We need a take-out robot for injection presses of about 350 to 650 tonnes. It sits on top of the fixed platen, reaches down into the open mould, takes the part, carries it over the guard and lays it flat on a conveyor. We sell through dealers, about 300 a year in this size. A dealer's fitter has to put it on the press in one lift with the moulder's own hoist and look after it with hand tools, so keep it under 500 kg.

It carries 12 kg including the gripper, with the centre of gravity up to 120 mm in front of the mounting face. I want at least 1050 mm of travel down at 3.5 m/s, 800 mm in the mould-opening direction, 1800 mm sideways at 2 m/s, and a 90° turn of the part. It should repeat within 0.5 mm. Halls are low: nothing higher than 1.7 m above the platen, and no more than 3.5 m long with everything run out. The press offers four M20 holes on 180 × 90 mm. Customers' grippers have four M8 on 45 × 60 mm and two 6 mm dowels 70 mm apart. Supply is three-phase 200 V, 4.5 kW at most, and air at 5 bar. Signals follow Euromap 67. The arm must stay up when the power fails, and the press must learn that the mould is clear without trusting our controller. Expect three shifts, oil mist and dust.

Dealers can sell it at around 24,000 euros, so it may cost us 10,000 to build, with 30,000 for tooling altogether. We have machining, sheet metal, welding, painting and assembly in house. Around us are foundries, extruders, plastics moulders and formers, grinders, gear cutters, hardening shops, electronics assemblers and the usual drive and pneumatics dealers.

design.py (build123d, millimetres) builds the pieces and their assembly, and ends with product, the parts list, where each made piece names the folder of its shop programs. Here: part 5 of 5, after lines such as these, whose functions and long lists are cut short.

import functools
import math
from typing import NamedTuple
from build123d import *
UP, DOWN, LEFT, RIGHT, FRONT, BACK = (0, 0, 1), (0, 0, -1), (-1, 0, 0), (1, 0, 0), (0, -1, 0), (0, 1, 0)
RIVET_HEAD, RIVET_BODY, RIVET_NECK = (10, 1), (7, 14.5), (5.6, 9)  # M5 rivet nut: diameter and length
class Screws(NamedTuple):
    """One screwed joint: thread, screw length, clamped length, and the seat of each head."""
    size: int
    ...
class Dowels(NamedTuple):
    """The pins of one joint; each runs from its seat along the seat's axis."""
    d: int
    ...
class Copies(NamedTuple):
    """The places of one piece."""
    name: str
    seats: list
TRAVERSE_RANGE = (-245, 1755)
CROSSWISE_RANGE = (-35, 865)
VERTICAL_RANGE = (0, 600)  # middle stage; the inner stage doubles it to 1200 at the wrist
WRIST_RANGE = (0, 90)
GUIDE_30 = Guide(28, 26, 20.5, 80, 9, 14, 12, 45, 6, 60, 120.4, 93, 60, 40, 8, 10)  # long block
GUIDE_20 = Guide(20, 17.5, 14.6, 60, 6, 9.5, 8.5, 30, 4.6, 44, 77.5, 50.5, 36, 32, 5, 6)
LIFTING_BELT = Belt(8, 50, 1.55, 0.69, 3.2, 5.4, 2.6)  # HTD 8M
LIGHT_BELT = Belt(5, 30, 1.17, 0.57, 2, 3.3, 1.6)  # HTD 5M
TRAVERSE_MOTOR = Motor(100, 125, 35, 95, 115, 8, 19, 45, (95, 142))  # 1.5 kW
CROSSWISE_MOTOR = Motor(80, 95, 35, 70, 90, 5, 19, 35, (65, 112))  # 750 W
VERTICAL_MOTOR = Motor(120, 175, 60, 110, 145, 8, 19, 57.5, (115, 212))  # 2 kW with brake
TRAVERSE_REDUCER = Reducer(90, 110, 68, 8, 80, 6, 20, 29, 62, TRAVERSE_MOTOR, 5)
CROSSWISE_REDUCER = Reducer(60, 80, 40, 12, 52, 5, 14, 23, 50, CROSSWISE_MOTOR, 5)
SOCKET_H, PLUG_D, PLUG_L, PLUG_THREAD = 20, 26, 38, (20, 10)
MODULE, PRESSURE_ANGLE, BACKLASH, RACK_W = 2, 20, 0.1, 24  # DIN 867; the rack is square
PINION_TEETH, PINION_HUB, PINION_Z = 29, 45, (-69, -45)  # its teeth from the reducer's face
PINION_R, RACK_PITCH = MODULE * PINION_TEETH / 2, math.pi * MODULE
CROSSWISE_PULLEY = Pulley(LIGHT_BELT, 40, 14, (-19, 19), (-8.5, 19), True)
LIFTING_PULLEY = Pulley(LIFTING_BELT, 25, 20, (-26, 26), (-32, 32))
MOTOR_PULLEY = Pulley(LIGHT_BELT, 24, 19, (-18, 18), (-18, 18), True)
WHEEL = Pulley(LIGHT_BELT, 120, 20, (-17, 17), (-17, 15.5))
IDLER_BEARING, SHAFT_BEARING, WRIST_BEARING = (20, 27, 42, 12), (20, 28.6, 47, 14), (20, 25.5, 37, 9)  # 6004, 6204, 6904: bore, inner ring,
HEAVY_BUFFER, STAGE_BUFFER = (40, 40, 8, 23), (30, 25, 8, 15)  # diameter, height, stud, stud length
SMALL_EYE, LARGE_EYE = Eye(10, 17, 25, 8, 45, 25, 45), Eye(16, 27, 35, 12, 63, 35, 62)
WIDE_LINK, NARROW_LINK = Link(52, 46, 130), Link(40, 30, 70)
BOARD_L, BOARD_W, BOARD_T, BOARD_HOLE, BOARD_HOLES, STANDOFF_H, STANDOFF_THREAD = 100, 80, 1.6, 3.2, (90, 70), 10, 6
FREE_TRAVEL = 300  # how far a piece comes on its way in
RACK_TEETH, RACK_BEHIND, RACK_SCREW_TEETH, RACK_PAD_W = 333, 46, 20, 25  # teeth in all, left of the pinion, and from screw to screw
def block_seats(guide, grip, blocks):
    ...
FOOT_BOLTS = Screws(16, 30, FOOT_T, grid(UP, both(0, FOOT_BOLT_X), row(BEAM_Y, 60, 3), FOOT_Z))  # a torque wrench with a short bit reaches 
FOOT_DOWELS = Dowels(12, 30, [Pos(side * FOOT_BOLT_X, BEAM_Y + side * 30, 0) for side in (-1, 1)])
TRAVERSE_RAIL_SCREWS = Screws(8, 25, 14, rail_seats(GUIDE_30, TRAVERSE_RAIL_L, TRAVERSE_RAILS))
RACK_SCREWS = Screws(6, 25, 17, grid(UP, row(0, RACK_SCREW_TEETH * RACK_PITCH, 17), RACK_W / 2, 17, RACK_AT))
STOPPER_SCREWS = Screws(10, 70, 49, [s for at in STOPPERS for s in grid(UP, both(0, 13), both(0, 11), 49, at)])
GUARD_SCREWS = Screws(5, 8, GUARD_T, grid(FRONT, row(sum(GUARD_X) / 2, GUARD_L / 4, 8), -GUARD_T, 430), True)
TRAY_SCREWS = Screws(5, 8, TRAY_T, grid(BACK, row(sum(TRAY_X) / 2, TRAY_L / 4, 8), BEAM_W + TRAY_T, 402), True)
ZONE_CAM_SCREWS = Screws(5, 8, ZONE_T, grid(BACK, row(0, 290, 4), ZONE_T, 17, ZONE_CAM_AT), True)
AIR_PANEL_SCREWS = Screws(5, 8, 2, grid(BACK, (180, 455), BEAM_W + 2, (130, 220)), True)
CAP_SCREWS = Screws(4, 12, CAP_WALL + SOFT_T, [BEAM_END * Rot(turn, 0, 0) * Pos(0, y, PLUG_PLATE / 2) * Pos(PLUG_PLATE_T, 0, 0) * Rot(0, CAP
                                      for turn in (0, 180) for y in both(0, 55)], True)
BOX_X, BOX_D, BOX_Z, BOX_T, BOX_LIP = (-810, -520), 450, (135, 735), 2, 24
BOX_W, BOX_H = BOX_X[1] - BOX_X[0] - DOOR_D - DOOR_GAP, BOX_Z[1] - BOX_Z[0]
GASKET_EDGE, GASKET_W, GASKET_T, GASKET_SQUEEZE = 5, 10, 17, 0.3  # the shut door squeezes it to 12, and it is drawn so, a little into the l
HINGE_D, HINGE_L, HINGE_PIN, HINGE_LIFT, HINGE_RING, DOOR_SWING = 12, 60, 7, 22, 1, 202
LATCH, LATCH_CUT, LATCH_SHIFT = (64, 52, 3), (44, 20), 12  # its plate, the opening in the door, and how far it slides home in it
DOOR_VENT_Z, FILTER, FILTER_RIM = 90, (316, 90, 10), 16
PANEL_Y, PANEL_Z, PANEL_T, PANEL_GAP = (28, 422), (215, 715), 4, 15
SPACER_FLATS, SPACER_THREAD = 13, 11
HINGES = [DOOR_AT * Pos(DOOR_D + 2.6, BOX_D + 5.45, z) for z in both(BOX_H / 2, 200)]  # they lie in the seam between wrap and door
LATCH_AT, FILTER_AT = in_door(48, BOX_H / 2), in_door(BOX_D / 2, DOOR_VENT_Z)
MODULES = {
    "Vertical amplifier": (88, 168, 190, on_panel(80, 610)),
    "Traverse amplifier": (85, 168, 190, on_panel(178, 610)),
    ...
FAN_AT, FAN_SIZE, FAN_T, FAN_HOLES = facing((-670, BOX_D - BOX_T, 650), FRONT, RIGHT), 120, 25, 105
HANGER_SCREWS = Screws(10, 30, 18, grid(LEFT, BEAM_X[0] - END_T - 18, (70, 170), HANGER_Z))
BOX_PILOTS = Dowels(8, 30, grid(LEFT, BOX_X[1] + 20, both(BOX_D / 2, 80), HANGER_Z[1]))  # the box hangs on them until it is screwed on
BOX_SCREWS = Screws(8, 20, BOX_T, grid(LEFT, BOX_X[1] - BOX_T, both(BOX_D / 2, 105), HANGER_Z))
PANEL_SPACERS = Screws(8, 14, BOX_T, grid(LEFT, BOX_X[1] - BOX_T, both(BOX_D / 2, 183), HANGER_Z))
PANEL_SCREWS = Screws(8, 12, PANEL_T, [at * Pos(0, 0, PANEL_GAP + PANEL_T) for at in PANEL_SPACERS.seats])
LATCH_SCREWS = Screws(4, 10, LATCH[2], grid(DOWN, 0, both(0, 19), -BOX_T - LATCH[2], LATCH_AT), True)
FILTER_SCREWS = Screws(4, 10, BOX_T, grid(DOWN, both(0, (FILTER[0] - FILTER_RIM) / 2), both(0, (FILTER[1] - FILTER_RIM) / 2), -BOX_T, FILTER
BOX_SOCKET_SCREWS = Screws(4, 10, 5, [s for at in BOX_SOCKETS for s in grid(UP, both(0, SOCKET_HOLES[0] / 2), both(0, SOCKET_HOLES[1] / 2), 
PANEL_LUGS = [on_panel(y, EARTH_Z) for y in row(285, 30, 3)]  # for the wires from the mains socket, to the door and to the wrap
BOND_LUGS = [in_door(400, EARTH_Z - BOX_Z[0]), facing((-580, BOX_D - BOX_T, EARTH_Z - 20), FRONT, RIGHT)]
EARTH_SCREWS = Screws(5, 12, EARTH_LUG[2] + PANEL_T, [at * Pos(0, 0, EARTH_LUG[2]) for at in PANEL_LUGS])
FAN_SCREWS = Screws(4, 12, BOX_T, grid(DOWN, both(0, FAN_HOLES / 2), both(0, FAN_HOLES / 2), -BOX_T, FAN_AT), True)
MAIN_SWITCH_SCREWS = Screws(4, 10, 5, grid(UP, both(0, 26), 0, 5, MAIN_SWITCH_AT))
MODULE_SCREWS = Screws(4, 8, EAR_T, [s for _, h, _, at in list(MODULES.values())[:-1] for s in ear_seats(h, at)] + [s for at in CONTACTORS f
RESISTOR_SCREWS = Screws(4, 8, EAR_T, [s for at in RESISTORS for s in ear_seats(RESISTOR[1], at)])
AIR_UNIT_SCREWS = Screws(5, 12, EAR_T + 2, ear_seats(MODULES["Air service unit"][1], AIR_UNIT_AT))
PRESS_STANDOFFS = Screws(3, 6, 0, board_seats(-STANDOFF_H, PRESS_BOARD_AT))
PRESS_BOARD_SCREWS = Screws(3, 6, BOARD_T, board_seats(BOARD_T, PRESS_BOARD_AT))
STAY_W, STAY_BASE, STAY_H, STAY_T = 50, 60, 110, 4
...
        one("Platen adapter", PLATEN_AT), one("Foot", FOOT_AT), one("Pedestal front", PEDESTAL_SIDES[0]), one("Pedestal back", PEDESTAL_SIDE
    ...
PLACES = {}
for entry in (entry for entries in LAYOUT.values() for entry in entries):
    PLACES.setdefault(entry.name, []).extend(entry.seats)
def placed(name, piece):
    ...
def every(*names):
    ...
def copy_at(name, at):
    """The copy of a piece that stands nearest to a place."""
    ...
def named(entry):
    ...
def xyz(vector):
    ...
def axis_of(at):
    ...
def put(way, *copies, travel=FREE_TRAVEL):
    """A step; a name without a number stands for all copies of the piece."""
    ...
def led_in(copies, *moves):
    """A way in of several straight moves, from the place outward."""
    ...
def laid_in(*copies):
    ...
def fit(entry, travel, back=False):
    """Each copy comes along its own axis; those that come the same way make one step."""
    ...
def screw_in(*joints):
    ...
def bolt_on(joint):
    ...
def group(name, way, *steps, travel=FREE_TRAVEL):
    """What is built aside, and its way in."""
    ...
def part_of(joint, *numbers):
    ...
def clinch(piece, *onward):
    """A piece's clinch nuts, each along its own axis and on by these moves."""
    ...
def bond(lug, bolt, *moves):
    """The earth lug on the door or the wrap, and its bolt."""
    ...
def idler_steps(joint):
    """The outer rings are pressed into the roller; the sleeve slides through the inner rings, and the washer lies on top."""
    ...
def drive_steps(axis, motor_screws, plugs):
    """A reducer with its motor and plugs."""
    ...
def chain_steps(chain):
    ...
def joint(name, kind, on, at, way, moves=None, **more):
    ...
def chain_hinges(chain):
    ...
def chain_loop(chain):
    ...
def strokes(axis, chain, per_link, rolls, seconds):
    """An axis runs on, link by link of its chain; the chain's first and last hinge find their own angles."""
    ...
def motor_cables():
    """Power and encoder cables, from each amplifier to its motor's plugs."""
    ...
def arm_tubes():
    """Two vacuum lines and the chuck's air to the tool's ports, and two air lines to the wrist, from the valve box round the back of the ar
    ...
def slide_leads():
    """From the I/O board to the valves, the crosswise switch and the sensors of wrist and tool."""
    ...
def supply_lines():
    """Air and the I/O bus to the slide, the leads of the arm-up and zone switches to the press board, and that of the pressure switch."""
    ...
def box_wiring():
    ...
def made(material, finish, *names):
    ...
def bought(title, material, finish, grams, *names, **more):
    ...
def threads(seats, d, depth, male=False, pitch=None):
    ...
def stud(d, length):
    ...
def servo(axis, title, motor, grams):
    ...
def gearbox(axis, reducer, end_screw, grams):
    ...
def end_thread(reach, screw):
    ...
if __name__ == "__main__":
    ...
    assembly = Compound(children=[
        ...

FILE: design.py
        PLACES["Sensor splitter"][0] * wall_unit(SPLITTER),  # Sensor splitter-1
        *placed("Set screw, thread lock", make_set_screw()),  # Set screw, thread lock
        *placed("Washer screw", make_washer_screw()),  # Washer screw
        *placed("Rivet nut", make_rivet_nut()),  # Rivet nut
        PLACES["Tool block"][0] * make_tool_block(),  # Tool block-1
        PLACES["Pivot shaft"][0] * make_pivot_shaft(),  # Pivot shaft-1
        *placed("6904 inner ring", inner_ring(WRIST_BEARING)),  # 6904 inner ring
        *placed("Shim", ring(*SHIM)),  # Shim
        PLACES["Crank pin"][0] * dowel(PIN_D, CRANK_PIN_L),  # Crank pin-1
        PLACES["Tool plate"][0] * make_tool_plate(),  # Tool plate-1

        PLACES["Cylinder barrel"][0] * make_cylinder_barrel(),  # Cylinder barrel-1
        *placed("Flow control", push_in(FLOW_CONTROL_L)),  # Flow control
        PLACES["Cylinder rod"][0] * make_cylinder_rod(),  # Cylinder rod-1
        *placed("6004 outer ring", outer_ring(IDLER_BEARING)),  # 6004 outer ring
        *placed("Return roller", make_return_roller()),  # Return roller
        *placed("Lifting roller", make_lifting_roller()),  # Lifting roller
        *placed("Wide chain link", chain_link(WIDE_LINK)),  # Wide chain link
        *placed("Narrow chain link", chain_link(NARROW_LINK)),  # Narrow chain link
        *placed("Cap screw M3x6", cap_screw(3, 6)),  # Cap screw M3x6
        *placed("Cap screw M3x25", cap_screw(3, 25)),  # Cap screw M3x25
        *placed("Cap screw M4x8", cap_screw(4, 8)),  # Cap screw M4x8
        *placed("Cap screw M4x8, thread lock", cap_screw(4, 8)),  # Cap screw M4x8, thread lock
        *placed("Cap screw M4x10", cap_screw(4, 10)),  # Cap screw M4x10
        *placed("Cap screw M4x20", cap_screw(4, 20)),  # Cap screw M4x20
        *placed("Cap screw M4x20, thread lock", cap_screw(4, 20)),  # Cap screw M4x20, thread lock
        *placed("Cap screw M4x25", cap_screw(4, 25)),  # Cap screw M4x25
        *placed("Cap screw M4x30", cap_screw(4, 30)),  # Cap screw M4x30
        *placed("Cap screw M4x35, thread lock", cap_screw(4, 35)),  # Cap screw M4x35, thread lock
        *placed("Cap screw M5x10", cap_screw(5, 10)),  # Cap screw M5x10
        *placed("Cap screw M5x12", cap_screw(5, 12)),  # Cap screw M5x12
        *placed("Cap screw M5x16", cap_screw(5, 16)),  # Cap screw M5x16
        *placed("Cap screw M5x20", cap_screw(5, 20)),  # Cap screw M5x20
        *placed("Cap screw M5x20, thread lock", cap_screw(5, 20)),  # Cap screw M5x20, thread lock
        *placed("Cap screw M5x25", cap_screw(5, 25)),  # Cap screw M5x25
        *placed("Cap screw M5x30, thread lock", cap_screw(5, 30)),  # Cap screw M5x30, thread lock
        PLACES["Cap screw M6x16, thread lock"][0] * cap_screw(6, 16),  # Cap screw M6x16, thread lock-1
        *placed("Cap screw M6x20", cap_screw(6, 20)),  # Cap screw M6x20
        *placed("Cap screw M6x20, thread lock", cap_screw(6, 20)),  # Cap screw M6x20, thread lock
        *placed("Cap screw M6x25", cap_screw(6, 25)),  # Cap screw M6x25
        *placed("Cap screw M6x30", cap_screw(6, 30)),  # Cap screw M6x30
        *placed("Cap screw M6x30, thread lock", cap_screw(6, 30)),  # Cap screw M6x30, thread lock
        PLACES["Cap screw M6x40, thread lock"][0] * cap_screw(6, 40),  # Cap screw M6x40, thread lock-1
        *placed("Cap screw M6x50", cap_screw(6, 50)),  # Cap screw M6x50
        *placed("Cap screw M8x12", cap_screw(8, 12)),  # Cap screw M8x12
        *placed("Cap screw M8x20", cap_screw(8, 20)),  # Cap screw M8x20
        *placed("Cap screw M8x20, thread lock", cap_screw(8, 20)),  # Cap screw M8x20, thread lock
        *placed("Cap screw M8x25", cap_screw(8, 25)),  # Cap screw M8x25
        *placed("Cap screw M8x30", cap_screw(8, 30)),  # Cap screw M8x30
        *placed("Cap screw M8x35", cap_screw(8, 35)),  # Cap screw M8x35
        *placed("Cap screw M8x40", cap_screw(8, 40)),  # Cap screw M8x40
        *placed("Cap screw M10x30", cap_screw(10, 30)),  # Cap screw M10x30
        *placed("Cap screw M10x45", cap_screw(10, 45)),  # Cap screw M10x45
        *placed("Cap screw M10x70", cap_screw(10, 70)),  # Cap screw M10x70
        *placed("Cap screw M10x70, thread lock", cap_screw(10, 70)),  # Cap screw M10x70, thread lock
        *placed("Cap screw M10x90, thread lock", cap_screw(10, 90)),  # Cap screw M10x90, thread lock
        *placed("Cap screw M16x30", cap_screw(16, 30)),  # Cap screw M16x30
        *placed("Button screw M4x8", button_screw(4, 8)),  # Button screw M4x8
        *placed("Button screw M4x10", button_screw(4, 10)),  # Button screw M4x10
        *placed("Button screw M4x12", button_screw(4, 12)),  # Button screw M4x12
        *placed("Button screw M5x8", button_screw(5, 8)),  # Button screw M5x8
        *placed("Button screw M5x12", button_screw(5, 12)),  # Button screw M5x12
        *placed("Button screw M5x16", button_screw(5, 16)),  # Button screw M5x16
        *placed("Button screw M6x16, thread lock", button_screw(6, 16)),  # Button screw M6x16, thread lock
        PLACES["Hexagon screw M6x35, thread lock"][0] * hexagon_screw(6, 35),  # Hexagon screw M6x35, thread lock-1
        PLACES["Hexagon screw M6x40, thread lock"][0] * hexagon_screw(6, 40),  # Hexagon screw M6x40, thread lock-1
        *placed("Dowel pin 8x30", dowel(8, 30)),  # Dowel pin 8x30
        *placed("Dowel pin 8x40", dowel(8, 40)),  # Dowel pin 8x40
        *placed("Dowel pin 12x30", dowel(12, 30)),  # Dowel pin 12x30
        *placed("Nut M5", hex_nut(5)),  # Nut M5
        *placed("Nut M4", hex_nut(4)),  # Nut M4
    ])
    STEEL, SHEET, ALUMINIUM, WHITE, CHROMATE = "mild steel S235", "steel DC01", "aluminium 6061-T6", "white paint", "#b9b07c paint"
    RAIL_30, RAIL_20 = "profile rail and carriage 30, long, 47.3 kN", "profile rail and carriage 20, standard, 17.8 kN"
    BEARING_6904 = "deep groove ball bearing 6904-2RS, 20 x 37 x 9, static rating 3.65 kN"
    CYLINDER = "air cylinder 63 x 92, double acting, cushioned, with rear eye, rod eye and two reed switches"
    SCREWS, DOWELS = [[entry for entries in LAYOUT.values() for entry in entries if isinstance(entry, kind)] for kind in (Screws, Dowels)]
    HINGE, LATCH_UNIT = f"weld-on bullet hinge {HINGE_D} x {HINGE_L} with brass ring", "quarter-turn latch for a square key, on a screw-on plate"
    block_threads = lambda guide: threads(block_seats(guide, 0, [Location()]), guide.thread, guide.deep)
    chain_title = lambda link: f"energy chain {link.height} x {link.width}, pitch {link.pitch}"
    pieces = {
        **made(STEEL, WHITE, "Platen adapter", "Foot", "Pedestal front", "Pedestal back", "Pedestal rib", "Pedestal top", "Soffit", "Beam", "End plate", "Plug plate", "Rail pad", "Rack pad", "Root pad",
               "Stopper pad", "Hanger bar"),
        **made(SHEET, WHITE, "Rail guard", "Chain tray", "Air panel", "Box wrap", "Box end", "Box door", "Skirt", "Junction bracket", "Junction hood", "Valve bracket", "Valve hood"),
        **made(STEEL, "yellow zinc steel", "Stopper"),
        **made(SHEET, "zinc steel", "Zone cam"),
        **made(STEEL, "zinc steel", "Dog", "Arm dog", "Cover stay", "Chain arm", "Tension nut"),
        **made(STEEL, "blackened steel", "Pressure plate"),
        **made("galvanised steel DX51D", "zinc steel", "Mounting panel"),
        **made("stainless steel 304", "stainless steel", "Pulley guard", "Duct"),
        **made("steel C45", "steel", "Drive shaft", "Pivot shaft", "Hub spacer", "Lifting sleeve", "Return sleeve", "Lifting spacer", "Return spacer"),
        **made("ABS", "white plastic", "Beam cap", "Nose cap", "Front cover", "Rear cover"),
        **made("aluminium 6063-T6", WHITE, "Left member", "Right member", "Middle stage"),
        **made("aluminium 6063-T6", "aluminium", "Inner stage"),
        **made("aluminium 5052-H32", WHITE, "Chain shelf"),
        **made(ALUMINIUM, WHITE, "Carriage plate", "Tip tie", "End block", "Foot block", "Slide plate"),
        **made(ALUMINIUM, "aluminium", "Idler shelf", "Motor base", "Draw block", "Root stop", "Buffer block", "Lifting roller", "Return roller", "Block plate", "Left housing", "Right housing",
               "Motor plate", "Motor foot", "Belt hanger", "Belt anchor", "Belt follower", "Light clamp", "Grip block", "Wrist head", "Left cheek", "Right cheek", "Tool block", "Manifold"),
        **made(ALUMINIUM, "#2f4a38 paint", "Box shelf", "Tube clamp", "Clamp cap", "Tool plate"),
        **made("FR4", "green plastic", "Press board", "IO board"),

        **{screws.name: {"bought": screws.standard, "finish": "zinc steel" if screws.button else "blackened steel"} for screws in SCREWS},
        **{pins.name: {"bought": f"ISO2338 {pins.d}x{pins.length}"} for pins in DOWELS},
        **{f"Nut M{size}": {"bought": f"ISO4032 M{size}"} for size in (4, 5)},
        **{f"{number} {ring} ring": {"bought": f"BEARING {number}"} for number in (6004, 6204) for ring in ("inner", "outer")},
        **bought(BEARING_6904, "steel", "steel", 13, "6904 inner ring"), **bought(BEARING_6904, "steel", "steel", 24, "6904 outer ring"),
        "Clinch nut": {"bought": "CLINCH M4"}, SET_SCREWS.name: {"bought": f"ISO4026 M{CRANK_LOCK.size}x{CRANK_LOCK.length}"},
        "Cylinder pin": {"bought": f"ISO2338 {PIN_D}x{CYLINDER_PIN_L}"}, "Crank pin": {"bought": f"ISO2338 {PIN_D}x{CRANK_PIN_L}"},
        **bought("large washer ISO 7093 M8", "steel", "zinc steel", 6, "Washer 8"), **bought("large washer ISO 7093 M6", "steel", "zinc steel", 3, "Washer 6"),
        **bought("ground washer 10.5 x 30 x 2.5, flat within 0.02", "steel", "steel", 12, "Washer 10"),
        **bought("cap screw M5 x 10 with captive washer, DIN 6900", "steel", "blackened steel", 3, "Washer screw", threads=stud(INNER_BLOCK_SCREWS.size, INNER_BLOCK_SCREWS.length)),
        **bought("rivet nut M5, flat head, knurled", "steel", "zinc steel", 2.2, "Rivet nut", threads=threads([Pos(0, 0, -RIVET_NECK[1])], FOLLOWER_SCREWS.size, RIVET_BODY[1] - RIVET_NECK[1])),
        **bought("EPDM washer 4.3 x 9 x 1", "rubber", "black rubber", 0.1, "Soft washer 4"), **bought("EPDM washer 5.3 x 10 x 1", "rubber", "black rubber", 0.1, "Soft washer 5"),
        **bought("shim ring DIN 988 20 x 28 x 1", "steel", "steel", 2, "Shim"), **bought("parallel key DIN 6885 A 6 x 6 x 28", "steel", "steel", 8, "Key"),
        **bought("hexagon standoff M8 x 15, male-female", "steel", "zinc steel", 18, "Panel spacer", threads=stud(8, PANEL_SPACERS.length) + threads([Pos(0, 0, PANEL_GAP)], 8, SPACER_THREAD)),
        **bought("lifting eye bolt M10 to the sizes of DIN 580, grade 8, 1 t", "steel", "zinc steel", 93, "Eye bolt", threads=stud(SMALL_EYE.size, SMALL_EYE.length)),
        **bought("lifting eye bolt M16 DIN 580, 700 kg", "steel", "zinc steel", 273, "Heavy eye bolt", threads=stud(LARGE_EYE.size, LARGE_EYE.length)),
        **bought("hexagon standoff M3 x 10, male-female", "brass", "brass", 2, "Standoff", threads=stud(3, PRESS_STANDOFFS.length) + threads([Pos(0, 0, STANDOFF_H)], 3, STANDOFF_THREAD)),
        **{name: bought(f"urethane buffer {size[0]} x {size[1]} with steel stud M{size[2]}", "rubber", "black rubber", grams, name, threads=stud(*size[2:]))[name]
           for name, size, grams in (("Heavy buffer", HEAVY_BUFFER, 70), ("Stage buffer", STAGE_BUFFER, 28))},
        **bought("hardened stop bolt M6 with lock nut", "steel", "zinc steel", 11, "Wrist stop", threads=stud(WRIST_STOPS.size, WRIST_STOPS.length)),
        **bought("clip-on edge trim, EPDM, cut to length", "rubber", "black rubber", 12, "Window trim", "Junction trim", "Valve trim", flexible=True),

        **bought(RAIL_30, "steel", "steel", 10800, "Traverse rail"), **bought(RAIL_30, "steel", "steel", 1160, "Traverse block", threads=block_threads(GUIDE_30)),
        **bought(f"spur rack module {MODULE}, {RACK_W} x {RACK_W}, hardened and ground, cut to {RACK_TEETH} teeth", "steel", "steel", 8500, "Rack"),
        **bought(f"spur pinion module {MODULE}, {PINION_TEETH} teeth, hardened and ground, bore {TRAVERSE_REDUCER.shaft} with keyway", "steel", "steel", 570, "Pinion"),
        **bought(RAIL_20, "steel", "steel", 3000, "Crosswise rail"), **bought(RAIL_20, "steel", "steel", 1800, "Stage rail"),
        **bought(RAIL_20, "steel", "steel", 300, "Light block", threads=block_threads(GUIDE_20)),
        **servo("Traverse", "AC servo motor 200 V 1.5 kW, 4.8 N m, up to 5000 rpm, 17-bit absolute encoder", TRAVERSE_MOTOR, 4400),
        **servo("Crosswise", "AC servo motor 200 V 750 W, 2.4 N m, 17-bit absolute encoder", CROSSWISE_MOTOR, 2400),
        **servo("Vertical", "AC servo motor 200 V 2 kW, 6.4 N m, 17-bit absolute encoder, 24 V spring brake 8 N m", VERTICAL_MOTOR, 6800),
        **gearbox("Traverse", TRAVERSE_REDUCER, PINION_SCREW, 3400), **gearbox("Crosswise", CROSSWISE_REDUCER, CROSSWISE_PULLEY_SCREW, 1300),
        **bought("keyed circular motor plug, straight", "zinc", "steel", 70, "Motor plug", threads=threads([Rot(180, 0, 0)], *PLUG_THREAD, pitch=1)),
        **{name: bought(f"timing pulley HTD {pulley.belt.pitch}M, {pulley.teeth} teeth, {pulley.belt.width} wide, bore {pulley.bore} with keyway", metal, metal, grams, name)[name]
           for name, pulley, metal, grams in (("Crosswise pulley", CROSSWISE_PULLEY, "aluminium", 280), ("Lifting pulley", LIFTING_PULLEY, "steel", 1000),
                                              ("Motor pulley", MOTOR_PULLEY, "steel", 200), ("Wheel", WHEEL, "aluminium", 820))},
        **{name: bought(f"timing belt HTD {belt.pitch}M, {belt.width} wide, {kind}", "rubber", "black rubber", grams, name, flexible=True)[name]
           for name, belt, kind, grams in (("Lifting belt", LIFTING_BELT, "glass cords, open, cut to 129 teeth", 250), ("Lifting bight", LIFTING_BELT, "glass cords, open, cut to 129 teeth", 60),
                                           ("Crosswise belt", LIGHT_BELT, "steel cords, endless, 648 teeth", 400), ("Doubling belt", LIGHT_BELT, "steel cords, endless, 394 teeth", 240),
                                           ("Reduction belt", LIGHT_BELT, "steel cords, endless, 167 teeth", 105))},
        **bought(f"link of {chain_title(WIDE_LINK)}", "PA6-GF30", "black plastic", 85, "Wide chain link"),
        **bought(f"link of {chain_title(NARROW_LINK)}", "PA6-GF30", "black plastic", 26, "Narrow chain link"),
        **{name: bought(f"end bracket of {chain_title(chain.link)}", "PA6-GF30", "black plastic", 100 if chain.link == WIDE_LINK else 35, name)[name]
           for chain in CHAINS for name in (f"{chain.name} fixed end", f"{chain.name} moving end")},

        **bought(CYLINDER, "aluminium", "aluminium", 1150, "Cylinder barrel", threads=threads([CYLINDER_AT.inverse() * at for at in FLOW_CONTROLS], 6, FITTING_THREAD + 2)),
        **bought(CYLINDER, "steel", "chrome", 640, "Cylinder rod"),
        **bought("push-in fitting M6 for 6 mm tube", "brass", "brass", 9, "Push-in fitting", threads=stud(6, FITTING_THREAD)),
        **bought("flow control valve M6 for 6 mm tube", "brass", "brass", 16, "Flow control", threads=stud(6, FITTING_THREAD)),
        **bought("air service unit with shut-off valve, filter, regulator 5 bar and pressure switch, inlet 10 mm", "aluminium", "grey paint", 1100, "Air service unit"),
        **bought("line filter for 8 mm tube", "aluminium", "dark grey paint", 130, "Air filter"),
        **bought("valve manifold 24 V 3 W with non-return inlet, a detented 5/2 valve with two coils, a 3/2 valve for the chuck and two outlets for ejectors", "aluminium", "grey plastic", 750, "Valve unit"),
        **bought("vacuum ejector 24 V 3 W with normally open supply valve, blow-off valve and digital vacuum switch", "PBT-GF30", "grey plastic", 190, "Ejector"),
        **bought("sensor splitter 24 V, three M8 ports", "PA6", "black plastic", 20, "Sensor splitter"),
        **bought("inductive proximity switch 24 V, 18 x 18, range 8 mm on steel and 3 mm on aluminium, with turnable head", "PBT-GF30", "orange plastic", 45, "Proximity switch"),
        **bought("servo amplifier 200 V 2 kW, 33 A peak, with brake output, brake chopper, dynamic brake and safe torque off", "aluminium", "grey plastic", 2100, "Vertical amplifier"),
        **bought("servo amplifier 200 V 1.5 kW, 28 A peak, with brake chopper, dynamic brake and safe torque off", "aluminium", "grey plastic", 2000, "Traverse amplifier"),
        **bought("servo amplifier 200 V 750 W, 17 A peak, with brake chopper, dynamic brake and safe torque off", "aluminium", "grey plastic", 1400, "Crosswise amplifier"),
        **bought("motion controller 24 V 20 W, three axes", "ABS", "grey plastic", 800, "Motion controller"),
        **bought("braking resistor 40 ohm 300 W with thermal cut-out, in a perforated guard", "aluminium", "aluminium", 600, "Braking resistor"),
        **bought("power supply 200 V to 24 V 10 A", "aluminium", "aluminium", 900, "Power supply"),
        **bought("safety relay 24 V, two channels, with instant contacts and contacts delayed by 0.5 s", "PA6", "yellow plastic", 300, "Safety relay"),
        **bought("safety relay 24 V for a guard and an enabling switch, two channels", "PA6", "yellow plastic", 180, "Guard relay"),
        **bought("mains filter, three-phase 250 V 20 A", "steel", "zinc steel", 700, "Mains filter"),
        **bought("circuit breaker, three poles, 20 A", "PA6", "white plastic", 360, "Breaker"),
        **bought("terminal block with fuses, 24 V", "PA6", "grey plastic", 150, "Terminal block"),
        **bought("contactor, three poles, 25 A, coil 24 V, with auxiliary and mirror contact", "PA6", "dark grey plastic", 480, "Contactor"),
        **bought("main switch, three poles, 25 A, lockable", "PA6", "red plastic", 150, "Main switch"),
        **bought("fan 120 x 25, 24 V 4 W, with filter", "PBT-GF30", "black plastic", 170, "Fan", threads=threads([seat * Pos(0, 0, -BOX_T) for seat in within(FAN_AT, FAN_SCREWS)], 4, FAN_T)),
        **bought("keyed industrial socket, size 10B, with a power or a signal insert", "aluminium", "black plastic", 210, "Box socket"),
        **bought("cable entry frame with grommets and strain relief", "PA6", "black plastic", 110, "Cable entry"),
        **bought(HINGE, "steel", WHITE, 32, "Lower hinge"), **bought(HINGE, "steel", WHITE, 19, "Upper hinge"),
        **bought(LATCH_UNIT, "zinc", "black paint", 85, "Latch housing"),
        **bought(LATCH_UNIT, "steel", "zinc steel", 40, "Latch cam"),
        **bought(f"self-adhesive EPDM foam gasket {GASKET_W} x {GASKET_T}", "foam", "black rubber", 40, "Door gasket"),
        **bought("outlet filter 316 x 90 with its mat, IP54", "ABS", "grey plastic", 130, "Outlet filter", threads=threads([seat * Pos(0, 0, -BOX_T) for seat in within(FILTER_AT, FILTER_SCREWS)], 4, FILTER[2])),
        **bought("ring terminal M5 for the earth wire", "copper", "copper", 3, "Earth lug"),
    }
    pieces["Vertical rotor"]["threads"] = end_thread(VERTICAL_MOTOR.reach, MOTOR_PULLEY_SCREW)

    welds = [("Foot", "Pedestal front"), ("Foot", "Pedestal back"), ("Pedestal rib", "Foot"), ("Pedestal rib", "Pedestal front"), ("Pedestal rib", "Pedestal back"), ("Soffit", "Foot"),
             ("Soffit", "Pedestal front"), ("Soffit", "Pedestal back"), ("Pedestal top", "Pedestal front"), ("Pedestal top", "Pedestal back"), ("Beam", "Pedestal top"),
             ("End plate", "Beam"), ("Plug plate", "Beam"), ("Rail pad", "Beam"), ("Rack pad", "Beam"), ("Root pad", "Beam"), ("Stopper pad", "Beam"),
             ("Box end", "Box wrap"), ("Lower hinge", "Box wrap"), ("Upper hinge", "Box door")]
    presses = [*[(copy_at("6004 outer ring", seat), copy_at(f"{kind} roller", at)) for kind, idler, at, _ in IDLERS.values() for seat in bearings_of(idler, at)],
               ("6204 outer ring-2", "Right housing-1"), *zip(every("6904 outer ring"), every("Left cheek", "Right cheek")),
               *[(pin, holder) for pins, holder in ((FOOT_DOWELS, "Platen adapter-1"), (BOX_PILOTS, "Hanger bar-2"), (MEMBER_DOWELS, "Carriage plate-1"), (HOUSING_DOWELS, "Block plate-1"),
                                                    (FLANGE_DOWELS, "Slide plate-1")) for pin in named(pins)],
               *[(ring, "Pivot shaft-1") for ring in every("6904 inner ring")], ("Pivot shaft-1", "Tool block-1"),
               *[(copy_at(some.name, at), copy_at(piece, at)) for piece, joints in CLINCH_NUTS.items() for some in joints for at in some.seats]]
    clips = [("Window trim-1", "Junction bracket-1"), ("Junction trim-1", "Junction hood-1"), ("Valve trim-1", "Valve hood-1")]
    roller = lambda name: copy_at(f"{IDLERS[name][0]} roller", IDLERS[name][2])
    turns = lambda pulley: 360 / (pulley.teeth * pulley.belt.pitch)  # degrees for each millimetre of belt
    blocks = lambda places: named(Copies("Light block", places))
    switches, buffers = lambda *places: named(Copies("Proximity switch", places)), lambda joint: fit(Copies("Stage buffer", joint.seats), 30)
    washer = lambda screw: copy_at("Washer 8", screw.seats[0])

    beam_steps = [
        *put(UP, "Platen adapter"), *fit(FOOT_DOWELS, 40), *put(UP, "Foot"), *put(UP, "Pedestal front", "Pedestal back"), *put(UP, "Pedestal rib", "Soffit"), *put(UP, "Pedestal top"), *put(UP, "Beam"),
        *put(LEFT, "End plate"), *put(RIGHT, "Plug plate"), *put(UP, "Rail pad", "Rack pad", "Root pad", "Stopper pad"),
        *led_in(named(part_of(FOOT_BOLTS, 0, 1, 2)), (0, 0, 35), (-300, 0, 0)), *led_in(named(part_of(FOOT_BOLTS, 3, 4, 5)), (0, 0, 35), (300, 0, 0)),
        *put(UP, "Traverse rail", "Rack"), *screw_in(TRAVERSE_RAIL_SCREWS, RACK_SCREWS), *put(RIGHT, "Traverse block", travel=2400),
        *put(UP, "Stopper"), *screw_in(STOPPER_SCREWS), *fit(BEAM_EYES[0], 40), *fit(BEAM_EYES[1], 40), *put(RIGHT, "Beam cap"), *fit(CAP_WASHERS, 15), *screw_in(CAP_SCREWS),
        *put(BACK, "Zone cam"), *screw_in(ZONE_CAM_SCREWS), *put(BACK, "Chain tray-1"), *put(BACK, "Chain tray-2"), *screw_in(TRAY_SCREWS), *put(UP, "Traverse chain fixed end"), *bolt_on(TRAVERSE_CHAIN_BOLTS),
        *put(BACK, "Air panel"), *screw_in(AIR_PANEL_SCREWS), *put(BACK, "Air service unit"), *screw_in(AIR_UNIT_SCREWS)]
    frame_steps = group(
        "frame", UP, put(UP, "Carriage plate"), fit(MEMBER_DOWELS, 50), put(UP, "Left member", "Right member"), screw_in(MEMBER_SCREWS),
        put(DOWN, "Buffer block"), screw_in(BUFFER_BLOCK_SCREWS), fit(Copies("Heavy buffer", TRAVERSE_BUFFERS.seats), 30),
        group("traverse drive", UP, drive_steps("Traverse", TRAVERSE_MOTOR_SCREWS, TRAVERSE_PLUGS)), screw_in(TRAVERSE_REDUCER_SCREWS),
        put(DOWN, "Pinion"), put(DOWN, washer(PINION_SCREW)), screw_in(PINION_SCREW),
        put(FRONT, "Tip tie"), screw_in(TIE_SCREWS), put(UP, "Idler shelf"), screw_in(IDLER_SHELF_SCREWS), fit(FRAME_EYE, 40), buffers(TIP_BUFFERS),
        group("tip idler", UP, idler_steps("tip idler")), screw_in(TIP_IDLER_SCREW), put(UP, "Crosswise rail"), screw_in(CROSSWISE_RAIL_SCREWS),
        put(BACK, *blocks(CROSSWISE_BLOCKS), travel=800), put(LEFT, "Dog", travel=100), screw_in(CROSSWISE_DOG_SCREWS),
        put(DOWN, "Chain shelf"), screw_in(SHELF_TRAY_SCREWS), put(UP, "Crosswise chain fixed end"), bolt_on(CROSSWISE_CHAIN_BOLTS),
        put(UP, "Chain arm"), screw_in(CHAIN_ARM_SCREWS), put(BACK, *switches(*TRAVERSE_SWITCHES)), screw_in(TRAVERSE_SWITCH_SCREWS), travel=600)
    traverse_steps = [
        *screw_in(TRAVERSE_BLOCK_SCREWS), *put(FRONT, "Rail guard-1"), *put(FRONT, "Rail guard-2"), *screw_in(GUARD_SCREWS),
        *group("crosswise drive", UP, put(UP, "Motor base"), group("crosswise gearmotor", UP, drive_steps("Crosswise", CROSSWISE_MOTOR_SCREWS, CROSSWISE_PLUGS)),
               screw_in(CROSSWISE_REDUCER_SCREWS), put(DOWN, "Crosswise pulley"), put(DOWN, "Washer 6"), screw_in(CROSSWISE_PULLEY_SCREW)),
        *laid_in("Crosswise belt"), *screw_in(MOTOR_BASE_SCREWS), *put(UP, "Draw block"), *screw_in(DRAW_BLOCK_SCREWS, CROSSWISE_DRAW_SCREW),
        *put(UP, "Root stop"), *screw_in(STOP_SCREWS), *buffers(ROOT_BUFFERS)]
    wrist_steps = group(
        "wrist", DOWN, put(UP, "Tool block"), put(FRONT, "Tool plate"), screw_in(TOOL_PLATE_SCREWS), put(RIGHT, "Pivot shaft"), put(UP, "Cylinder barrel", "Cylinder rod"), put(RIGHT, "Crank pin"), fit(Copies("Flow control", FLOW_CONTROLS), 30),
        fit(Copies("Shim", PLACES["Shim"]), 30),
        *[group(cheek.lower(), way, put(way, cheek), put(-Vector(way), f"6904 inner ring-{k + 1}", f"6904 outer ring-{k + 1}"), fit(Copies("Wrist stop", WRIST_STOPS.seats[2 * k:2 * k + 2]), 30))
          for k, (cheek, way) in enumerate((("Left cheek", LEFT), ("Right cheek", RIGHT)))],
        put(UP, "Wrist head"), screw_in(CHEEK_SCREWS), put(RIGHT, "Cylinder pin"), fit(SET_SCREWS, 30),
        put(RIGHT, "Manifold"), screw_in(MANIFOLD_SCREWS), fit(Copies("Push-in fitting", TOOL_PORTS), 30),
        put(LEFT, "Sensor splitter"), screw_in(SPLITTER_SCREWS), travel=500)
    lifting_steps = group(
        "vertical drive", UP, put(RIGHT, "Drive shaft"), put(RIGHT, "6204 inner ring-1", "6204 outer ring-1"), put(UP, "Key-1"), put(RIGHT, "Lifting pulley"),
        put(RIGHT, "6204 inner ring-2", "6204 outer ring-2"), put(RIGHT, "Right housing"),
        group("block plate", LEFT, put(UP, "Block plate"), fit(HOUSING_DOWELS, 40), put(BACK, *blocks(LIFTING_BLOCKS)), screw_in(LIFTING_BLOCK_SCREWS)),
        *[group(name, LEFT, idler_steps(name)) for name in ("lifting idler 1", "lifting idler 2")], put(LEFT, "Left housing"), screw_in(HOUSING_SCREWS, LIFTING_IDLER_SCREWS),
        put(RIGHT, "Hub spacer"), put(UP, "Key-2"), put(RIGHT, "Wheel"), put(RIGHT, washer(SHAFT_SCREW)), screw_in(SHAFT_SCREW),
        put(LEFT, "Belt anchor"), screw_in(ANCHOR_SCREWS))
    slide_steps = [
        *group("slide", UP, put(UP, "Slide plate"), fit(FLANGE_DOWELS, 50), lifting_steps, screw_in(FLANGE_SCREWS), put(DOWN, "Belt hanger"), screw_in(BELT_HANGER_SCREWS),
               put(DOWN, *switches(CROSSWISE_SWITCH, ARM_UP_SWITCH)), screw_in(CROSSWISE_SWITCH_SCREWS, ARM_UP_SWITCH_SCREWS), put(UP, "Motor foot"), screw_in(MOTOR_FOOT_SCREWS, MOTOR_JACK), travel=500),
        *screw_in(CROSSWISE_BLOCK_SCREWS), *put(DOWN, "Light clamp-1", travel=100), *bolt_on(CROSSWISE_CLAMP_SCREWS)]
    from_below = (0, 0, -FREE_TRAVEL)

    arm_steps = [
        *group("arm", UP, put(UP, "Middle stage"), fit(Copies("Stage rail", STAGE_RAILS), 100), screw_in(STAGE_RAIL_SCREWS),
               group("inner stage", UP, put(UP, "Inner stage"), fit(RIVET_NUTS, 30), put(FRONT, *blocks(INNER_BLOCKS)), fit(WASHER_SCREWS, 80),
                     put(LEFT, "Belt follower"), screw_in(FOLLOWER_SCREWS), buffers(CATCH_BUFFER), put(RIGHT, "Arm chain moving end", "Tube clamp", "Duct"), put(RIGHT, "Clamp cap"), put(BACK, "Arm dog"),
                     screw_in(ARM_CHAIN_SCREWS, TUBE_CLAMP_SCREWS, DUCT_SCREWS, ARM_DOG_SCREWS), travel=1000),
               put(UP, "End block"), screw_in(part_of(ARM_END_SCREWS, 0, 1, 2, 3)), buffers(part_of(STAGE_BUFFERS, 0)), put(UP, "Tension nut"), screw_in(JACK_SCREW),
               group("doubling idler 2", LEFT, idler_steps("doubling idler 2")), screw_in(part_of(DOUBLING_IDLER_SCREWS, 1)), travel=1100),
        *group("arm foot", DOWN, put(UP, "Foot block"), buffers(part_of(STAGE_BUFFERS, 1)), travel=600), *screw_in(part_of(ARM_END_SCREWS, 4, 5, 6, 7)),
        *group("doubling idler 1", LEFT, idler_steps("doubling idler 1"), travel=80), *laid_in("Doubling belt"), *screw_in(part_of(DOUBLING_IDLER_SCREWS, 0)),
        *put(FRONT, "Grip block-1"), *led_in(["Grip block-2"], (0, -60, 0), from_below), *screw_in(LIFTING_DRAW_SCREWS), *laid_in("Lifting belt", "Lifting bight"),
        *put(FRONT, "Pressure plate-1"), *screw_in(part_of(PRESSURE_SCREWS, 0, 1, 2, 3), part_of(GRIP_SCREWS, 0, 1, 2, 3)),
        *led_in(["Pressure plate-2"], (0, -30, 0), from_below), *led_in(named(part_of(PRESSURE_SCREWS, 4, 5, 6, 7)), (0, -30, 0), from_below),
        *led_in(named(part_of(GRIP_SCREWS, 4, 5)), (30, 0, 0), from_below), *led_in(named(part_of(GRIP_SCREWS, 6, 7)), (-30, 0, 0), from_below),
        *led_in(["Light clamp-2"], (0, 6, 0), (0, 0, 400), (-300, 0, 0)), *led_in(named(ANCHOR_CLAMP_SCREWS), (0, 25, 0), (0, 0, 400), (-300, 0, 0)),
        *put(LEFT, "Light clamp-3"), *led_in(named(FOLLOWER_CLAMP_SCREWS), (0, -25, 0), (-300, 0, 0)), *wrist_steps, *screw_in(SPIGOT_SCREWS),
        *group("vertical motor", UP, put(UP, "Motor plate"), put(RIGHT, "Vertical motor", "Vertical rotor"), screw_in(VERTICAL_MOTOR_SCREWS), put(LEFT, "Motor pulley"),
               put(LEFT, washer(MOTOR_PULLEY_SCREW)), screw_in(MOTOR_PULLEY_SCREW), fit(Copies("Motor plug", VERTICAL_PLUGS), 30)),
        *laid_in("Reduction belt"), *screw_in(MOTOR_PLATE_SCREWS), *put(FRONT, "Pulley guard"), *screw_in(PULLEY_GUARD_SCREWS)]
    service_steps = [
        *put(UP, "Box shelf"), *screw_in(BOX_SHELF_SCREWS), *group("junction", UP, put(UP, "Junction bracket"), clinch("Junction bracket"), laid_in("Window trim"), put(LEFT, "Arm chain fixed end"), bolt_on(ARM_CHAIN_BOLTS)),
        *screw_in(JUNCTION_SCREWS), *fit(Copies("Standoff", IO_STANDOFFS.seats), 30), *put(UP, "IO board"), *screw_in(IO_BOARD_SCREWS),
        *put(UP, "Crosswise chain moving end"), *screw_in(CROSSWISE_CHAIN_SCREWS),
        *group("junction hood", UP, put(UP, "Junction hood"), put(DOWN, "Junction trim"), put(RIGHT, "Air filter"), bolt_on(AIR_FILTER_SCREWS)), *screw_in(JUNCTION_HOOD_SCREWS),
        *group("valve bracket", UP, put(UP, "Valve bracket"), clinch("Valve bracket")), *screw_in(VALVE_BOX_SCREWS), *put(LEFT, "Valve unit", "Ejector"), *screw_in(VALVE_SCREWS),
        *group("valve hood", UP, put(UP, "Valve hood"), put(DOWN, "Valve trim")), *screw_in(VALVE_HOOD_SCREWS),
        *put(UP, "Traverse chain moving end"), *screw_in(TRAVERSE_CHAIN_SCREWS), *[step for chain in CHAINS for step in chain_steps(chain)],
        *put(UP, "Skirt"), *screw_in(SKIRT_SCREWS, SKIRT_END_SCREW, BLANKING_SCREW),
        *[step for k, stay in enumerate(every("Cover stay")) for step in group(f"stay {k + 1}", UP, put(UP, stay), fit(clinched(part_of(COVER_SCREWS, 2 * k, 2 * k + 1), STAY_T), 15))],
        *screw_in(STAY_SCREWS), *put(UP, "Front cover"), *put(UP, "Rear cover"), *fit(COVER_WASHERS, 15), *screw_in(COVER_SCREWS),
        *put(FRONT, "Nose cap"), *fit(NOSE_WASHERS, 15), *screw_in(NOSE_SCREWS)]
    by_the_door = ((0, -100, 0), (-FREE_TRAVEL, 0, 0))
    box_steps = [
        *put(LEFT, "Hanger bar"), *screw_in(HANGER_SCREWS), *fit(BOX_PILOTS, 40),
        *group("box", LEFT, put(UP, "Box wrap"), clinch("Box wrap", (0, 0, BOX_H)), put(DOWN, "Box end-1"), put(UP, "Box end-2"), put(BACK, "Lower hinge"), bond(BOND_LUGS[1], WRAP_BOND, *by_the_door),
               led_in(["Fan-1"], *by_the_door), screw_in(FAN_SCREWS), put(RIGHT, "Box socket", "Cable entry"), screw_in(BOX_SOCKET_SCREWS, ENTRY_SCREWS)),
        *screw_in(BOX_SCREWS), *fit(SPACERS, 400),
        *group("panel", LEFT, put(LEFT, "Mounting panel"), put(LEFT, *list(MODULES)[:-1], "Contactor", *named(Copies("Earth lug", PANEL_LUGS))), screw_in(MODULE_SCREWS), bolt_on(EARTH_SCREWS),
               fit(Copies("Standoff", PRESS_STANDOFFS.seats), 30), put(LEFT, "Press board"), screw_in(PRESS_BOARD_SCREWS), travel=400),
        *screw_in(PANEL_SCREWS), *put(BACK, "Main switch", "Braking resistor"), *screw_in(MAIN_SWITCH_SCREWS, RESISTOR_SCREWS),
        {"group": "door", "steps": [*put(LEFT, "Box door"), *clinch("Box door"), *put(BACK, "Upper hinge"), *put(RIGHT, "Door gasket", "Outlet filter"),
                                    *screw_in(FILTER_SCREWS), *bond(BOND_LUGS[0], DOOR_BOND, (30, 0, 0))]},
        *led_in(["@door"], (0, 0, HINGE_LIFT + 3), (-FREE_TRAVEL, 0, 0)),
        *led_in(every("Latch housing", "Latch cam"), (0, LATCH_SHIFT, 0), (-FREE_TRAVEL, 0, 0)), *screw_in(LATCH_SCREWS)]

    product = {
        "name": "top-entry take-out robot with telescopic arm",
        "yearly": 300,
        "pieces": pieces,
        "bodies": {body: [copy for entry in entries for copy in named(entry)] for body, entries in LAYOUT.items()},
        "joins": [*[[a, b, "weld"] for first, second in welds for a in every(first) for b in every(second)], *[[a, b, "press"] for a, b in presses], *[[a, b, "clamp"] for a, b in clips],
                  *[[nut, "Inner stage-1", "crimp"] for nut in every("Rivet nut")], ["Door gasket-1", "Box door-1", "glue"]],
        "joints": [
            joint("traverse", "slide", "base", TRAVERSE_BLOCKS[0], RIGHT, "carriage", range=list(TRAVERSE_RANGE)),
            joint("crosswise", "slide", "carriage", CROSSWISE_BLOCKS[0], FRONT, "slide", range=list(CROSSWISE_RANGE)),
            joint("vertical", "slide", "slide", LIFTING_BLOCKS[0], DOWN, "middle stage", range=list(VERTICAL_RANGE)),
            joint("telescope", "slide", "middle stage", INNER_BLOCKS[0], DOWN, "inner stage", range=list(VERTICAL_RANGE)),
            joint("wrist", "hinge", "inner stage", PIVOT, RIGHT, "flap", range=list(WRIST_RANGE)),
            joint("barrel", "hinge", "inner stage", CYLINDER_AT, RIGHT, range=[-5, 1]),
            joint("piston", "slide", "barrel", CYLINDER_AT, DOWN, range=[-1, 2 * CRANK + 1]),
            joint("door", "hinge", "base", HINGES[0], DOWN, range=[0, DOOR_SWING], after={"latch": 90}, lifts_off=True, holds_by="hand"),
            joint("latch", "hinge", "door", LATCH_AT, RIGHT, holds_by=["Latch cam-1", "Latch housing-1"]),
            *[joint(name, "hinge", on, at, axis_of(at)) for name, on, at in (
                ("traverse pinion", "carriage", TRAVERSE_DRIVE_AT), ("traverse rotor", "carriage", TRAVERSE_MOTOR_AT), ("crosswise pulley", "carriage", CROSSWISE_PULLEY_AT),
                ("crosswise rotor", "carriage", CROSSWISE_MOTOR_AT), ("drive shaft", "slide", SHAFT_AT), ("vertical rotor", "slide", MOTOR_PULLEY_AT),
                *[(name, on, at) for name, (_, _, at, on) in IDLERS.items()])],
            *[hinge for chain in CHAINS for hinge in chain_hinges(chain)]],
        "loops": [{"between": ["piston", "flap"], "at": xyz(CRANK_PIN.position), "axis": xyz(RIGHT)}, *[chain_loop(chain) for chain in CHAINS]],
        # The lifting belt is one length: its run moves with the middle stage, and its bight stays on the pulley, which moves it 200 mm a turn; they stand as two copies
        "couples": [
            {"follows": "traverse pinion", "drive": "traverse", "ratio": math.degrees(1 / PINION_R), "between": ["Pinion-1", "Rack-1"]},
            {"follows": "traverse rotor", "drive": "traverse pinion", "ratio": TRAVERSE_REDUCER.ratio, "between": ["Traverse input-1", "Traverse output-1"], "unit": True},
            {"follows": "crosswise pulley", "drive": "crosswise", "ratio": -turns(CROSSWISE_PULLEY), "between": ["Crosswise pulley-1", "Light clamp-1"], "belt": "Crosswise belt-1"},
            {"follows": "tip idler", "drive": "crosswise pulley", "between": [roller("tip idler"), "Crosswise pulley-1"], "belt": "Crosswise belt-1"},
            {"follows": "crosswise rotor", "drive": "crosswise pulley", "ratio": CROSSWISE_REDUCER.ratio, "between": ["Crosswise input-1", "Crosswise output-1"], "unit": True},
            *[{"follows": name, "drive": "vertical", "between": [roller(name), "Lifting belt-1"], "friction": True} for name in ("lifting idler 1", "lifting idler 2")],
            {"follows": "drive shaft", "drive": "vertical", "ratio": turns(LIFTING_PULLEY), "between": ["Lifting pulley-1", "Grip block-1"], "belt": "Lifting bight-1"},
            {"follows": "vertical rotor", "drive": "drive shaft", "between": ["Motor pulley-1", "Wheel-1"], "belt": "Reduction belt-1"},
            {"follows": "doubling idler 1", "drive": "vertical", "ratio": turns(CROSSWISE_PULLEY), "between": [roller("doubling idler 1"), "Light clamp-2"], "belt": "Doubling belt-1"},
            {"follows": "doubling idler 2", "drive": "doubling idler 1", "between": [roller("doubling idler 2"), roller("doubling idler 1")], "belt": "Doubling belt-1"},
            {"follows": "telescope", "drive": "vertical", "ratio": 1, "between": ["Light clamp-3", "Light clamp-2"], "belt": "Doubling belt-1"}],
        # Rated: the motor's torque through its ratio at 95%; peak: the amplifier's limit as set. The wrist: the cylinder's pull less friction, and its push, at 5 bar at the ends of the swing.
        "drives": [
            {"joint": "traverse", "by": ["Traverse motor-1", "Traverse rotor-1"], "rated": 780, "peak": 1500, "speed": 2400},
            {"joint": "crosswise", "by": ["Crosswise motor-1", "Crosswise rotor-1"], "rated": 360, "peak": 540, "speed": 2000},
            {"joint": "vertical", "by": ["Vertical motor-1", "Vertical rotor-1"], "rated": 950, "peak": 1450, "speed": 2000, "brake": True},
            {"joint": "wrist", "by": ["Cylinder barrel-1", "Cylinder rod-1"], "rated": 57, "peak": 70, "speed": 180}],
        "tools": [{"on": "Tool plate-1", "at": xyz(TOOL_PLATE_AT.position), "payload_kg": 12}],
        # Three-phase 200 V, 5 kVA: mains socket, main switch, 20 A breaker, filter, two contactors in series, the three amplifiers; each has its braking resistor outside the box.
        # The controller lowers the acceleration of axes that run together, to keep the total draw within 4.5 kW.
        # Earth: from the mains socket to its own lug on the panel, and by wires of their own to door and wrap; the panel's screws bond the beam, the motor cables the moving frames.
        # 24 V, 10 A from the power supply through the fused terminal block: controller, the amplifiers' control, both safety relays, fan, press board, and by the I/O cable the slide's board.
        # Each motor and its encoder hang on their amplifier by a power and an encoder cable; the vertical brake (0.8 A) has two cores of that power cable.
        # The brake's 24 V runs from the terminal block through an auxiliary contact of each contactor to the vertical amplifier's brake output.
        # Stop, in two channels (Euromap 67): the pendant's button, the press's button and the guard relay's contacts lie in series on the safety relay; the pendant's second pair of contacts stops the press.
        # The guard relay watches both channels of the press's guard; with the guard open, only the pendant's enabling switch closes it, for teaching.
        # The safety relay's instant contact has the controller brake the arm no harder than in a working move and the other axes at peak force; 0.5 s later its other contacts take the torque off the three amplifiers and drop the contactors, and with them the brake.
        # Without mains the amplifiers' dynamic brakes short the motors. The buffers take an overrun at homing speed.
        # The press board relays the other Euromap 67 signals. Its mould-area signal comes from the arm-up switch or both zone switches, not from the controller, and lives on the press's 24 V when the robot is off.
        # The I/O board reads the crosswise, wrist, vacuum and tool switches and drives both coils of the wrist valve, the chuck valve, and each ejector and its blow-off.
        # Air at 5 bar: service unit, both wide chains, line filter, valves; from there two tubes to the wrist cylinder, and two vacuum lines and the chuck's air to the tool's ports.
        "cables": [*motor_cables(), *supply_lines(), *slide_leads(), *arm_tubes(), *box_wiring()],
        # Endless belts are hung on their wheels before the second one is screwed fast, and the window's trim is pushed onto its edge; both stand as threaded
        "order": [*beam_steps, *frame_steps, *traverse_steps, *slide_steps, *arm_steps, *service_steps, *box_steps],
        "show": [
            *strokes("vertical", ARM_CHAIN, -NARROW_LINK.pitch, range(-1, -11, -1), 0.08), *strokes("crosswise", CROSSWISE_CHAIN, 2 * WIDE_LINK.pitch, (1, 2, 1), 0.25),
            *strokes("vertical", ARM_CHAIN, -NARROW_LINK.pitch, range(-9, 1), 0.08), *strokes("traverse", TRAVERSE_CHAIN, 2 * WIDE_LINK.pitch, range(1, 14), 0.12),
            *strokes("crosswise", CROSSWISE_CHAIN, 2 * WIDE_LINK.pitch, range(2, 7), 0.12), {"move": {"wrist": WRIST_RANGE[1]}, "seconds": 0.6},
            *strokes("vertical", ARM_CHAIN, -NARROW_LINK.pitch, range(-1, -9, -1), 0.1)],
        "stands": False, "mounted": ["Platen adapter-1"], "part_of": "injection moulding machine",
        "spec": {"grams": 400000,
                 "volts": 200, "watts": 4500, "mates": [["Tool plate-1", "M8"]],
                 # The three lines to the tool; the vacuum lines at the pressure of their blow-off
                 "flows": [{"of": "air", "bar": 5, "in": xyz(inlet.position), "out": xyz(outlet.position), "bore": 2.5} for inlet, outlet in zip(TOOL_PORTS[:3], TOOL_PORTS[3:])]},
    }
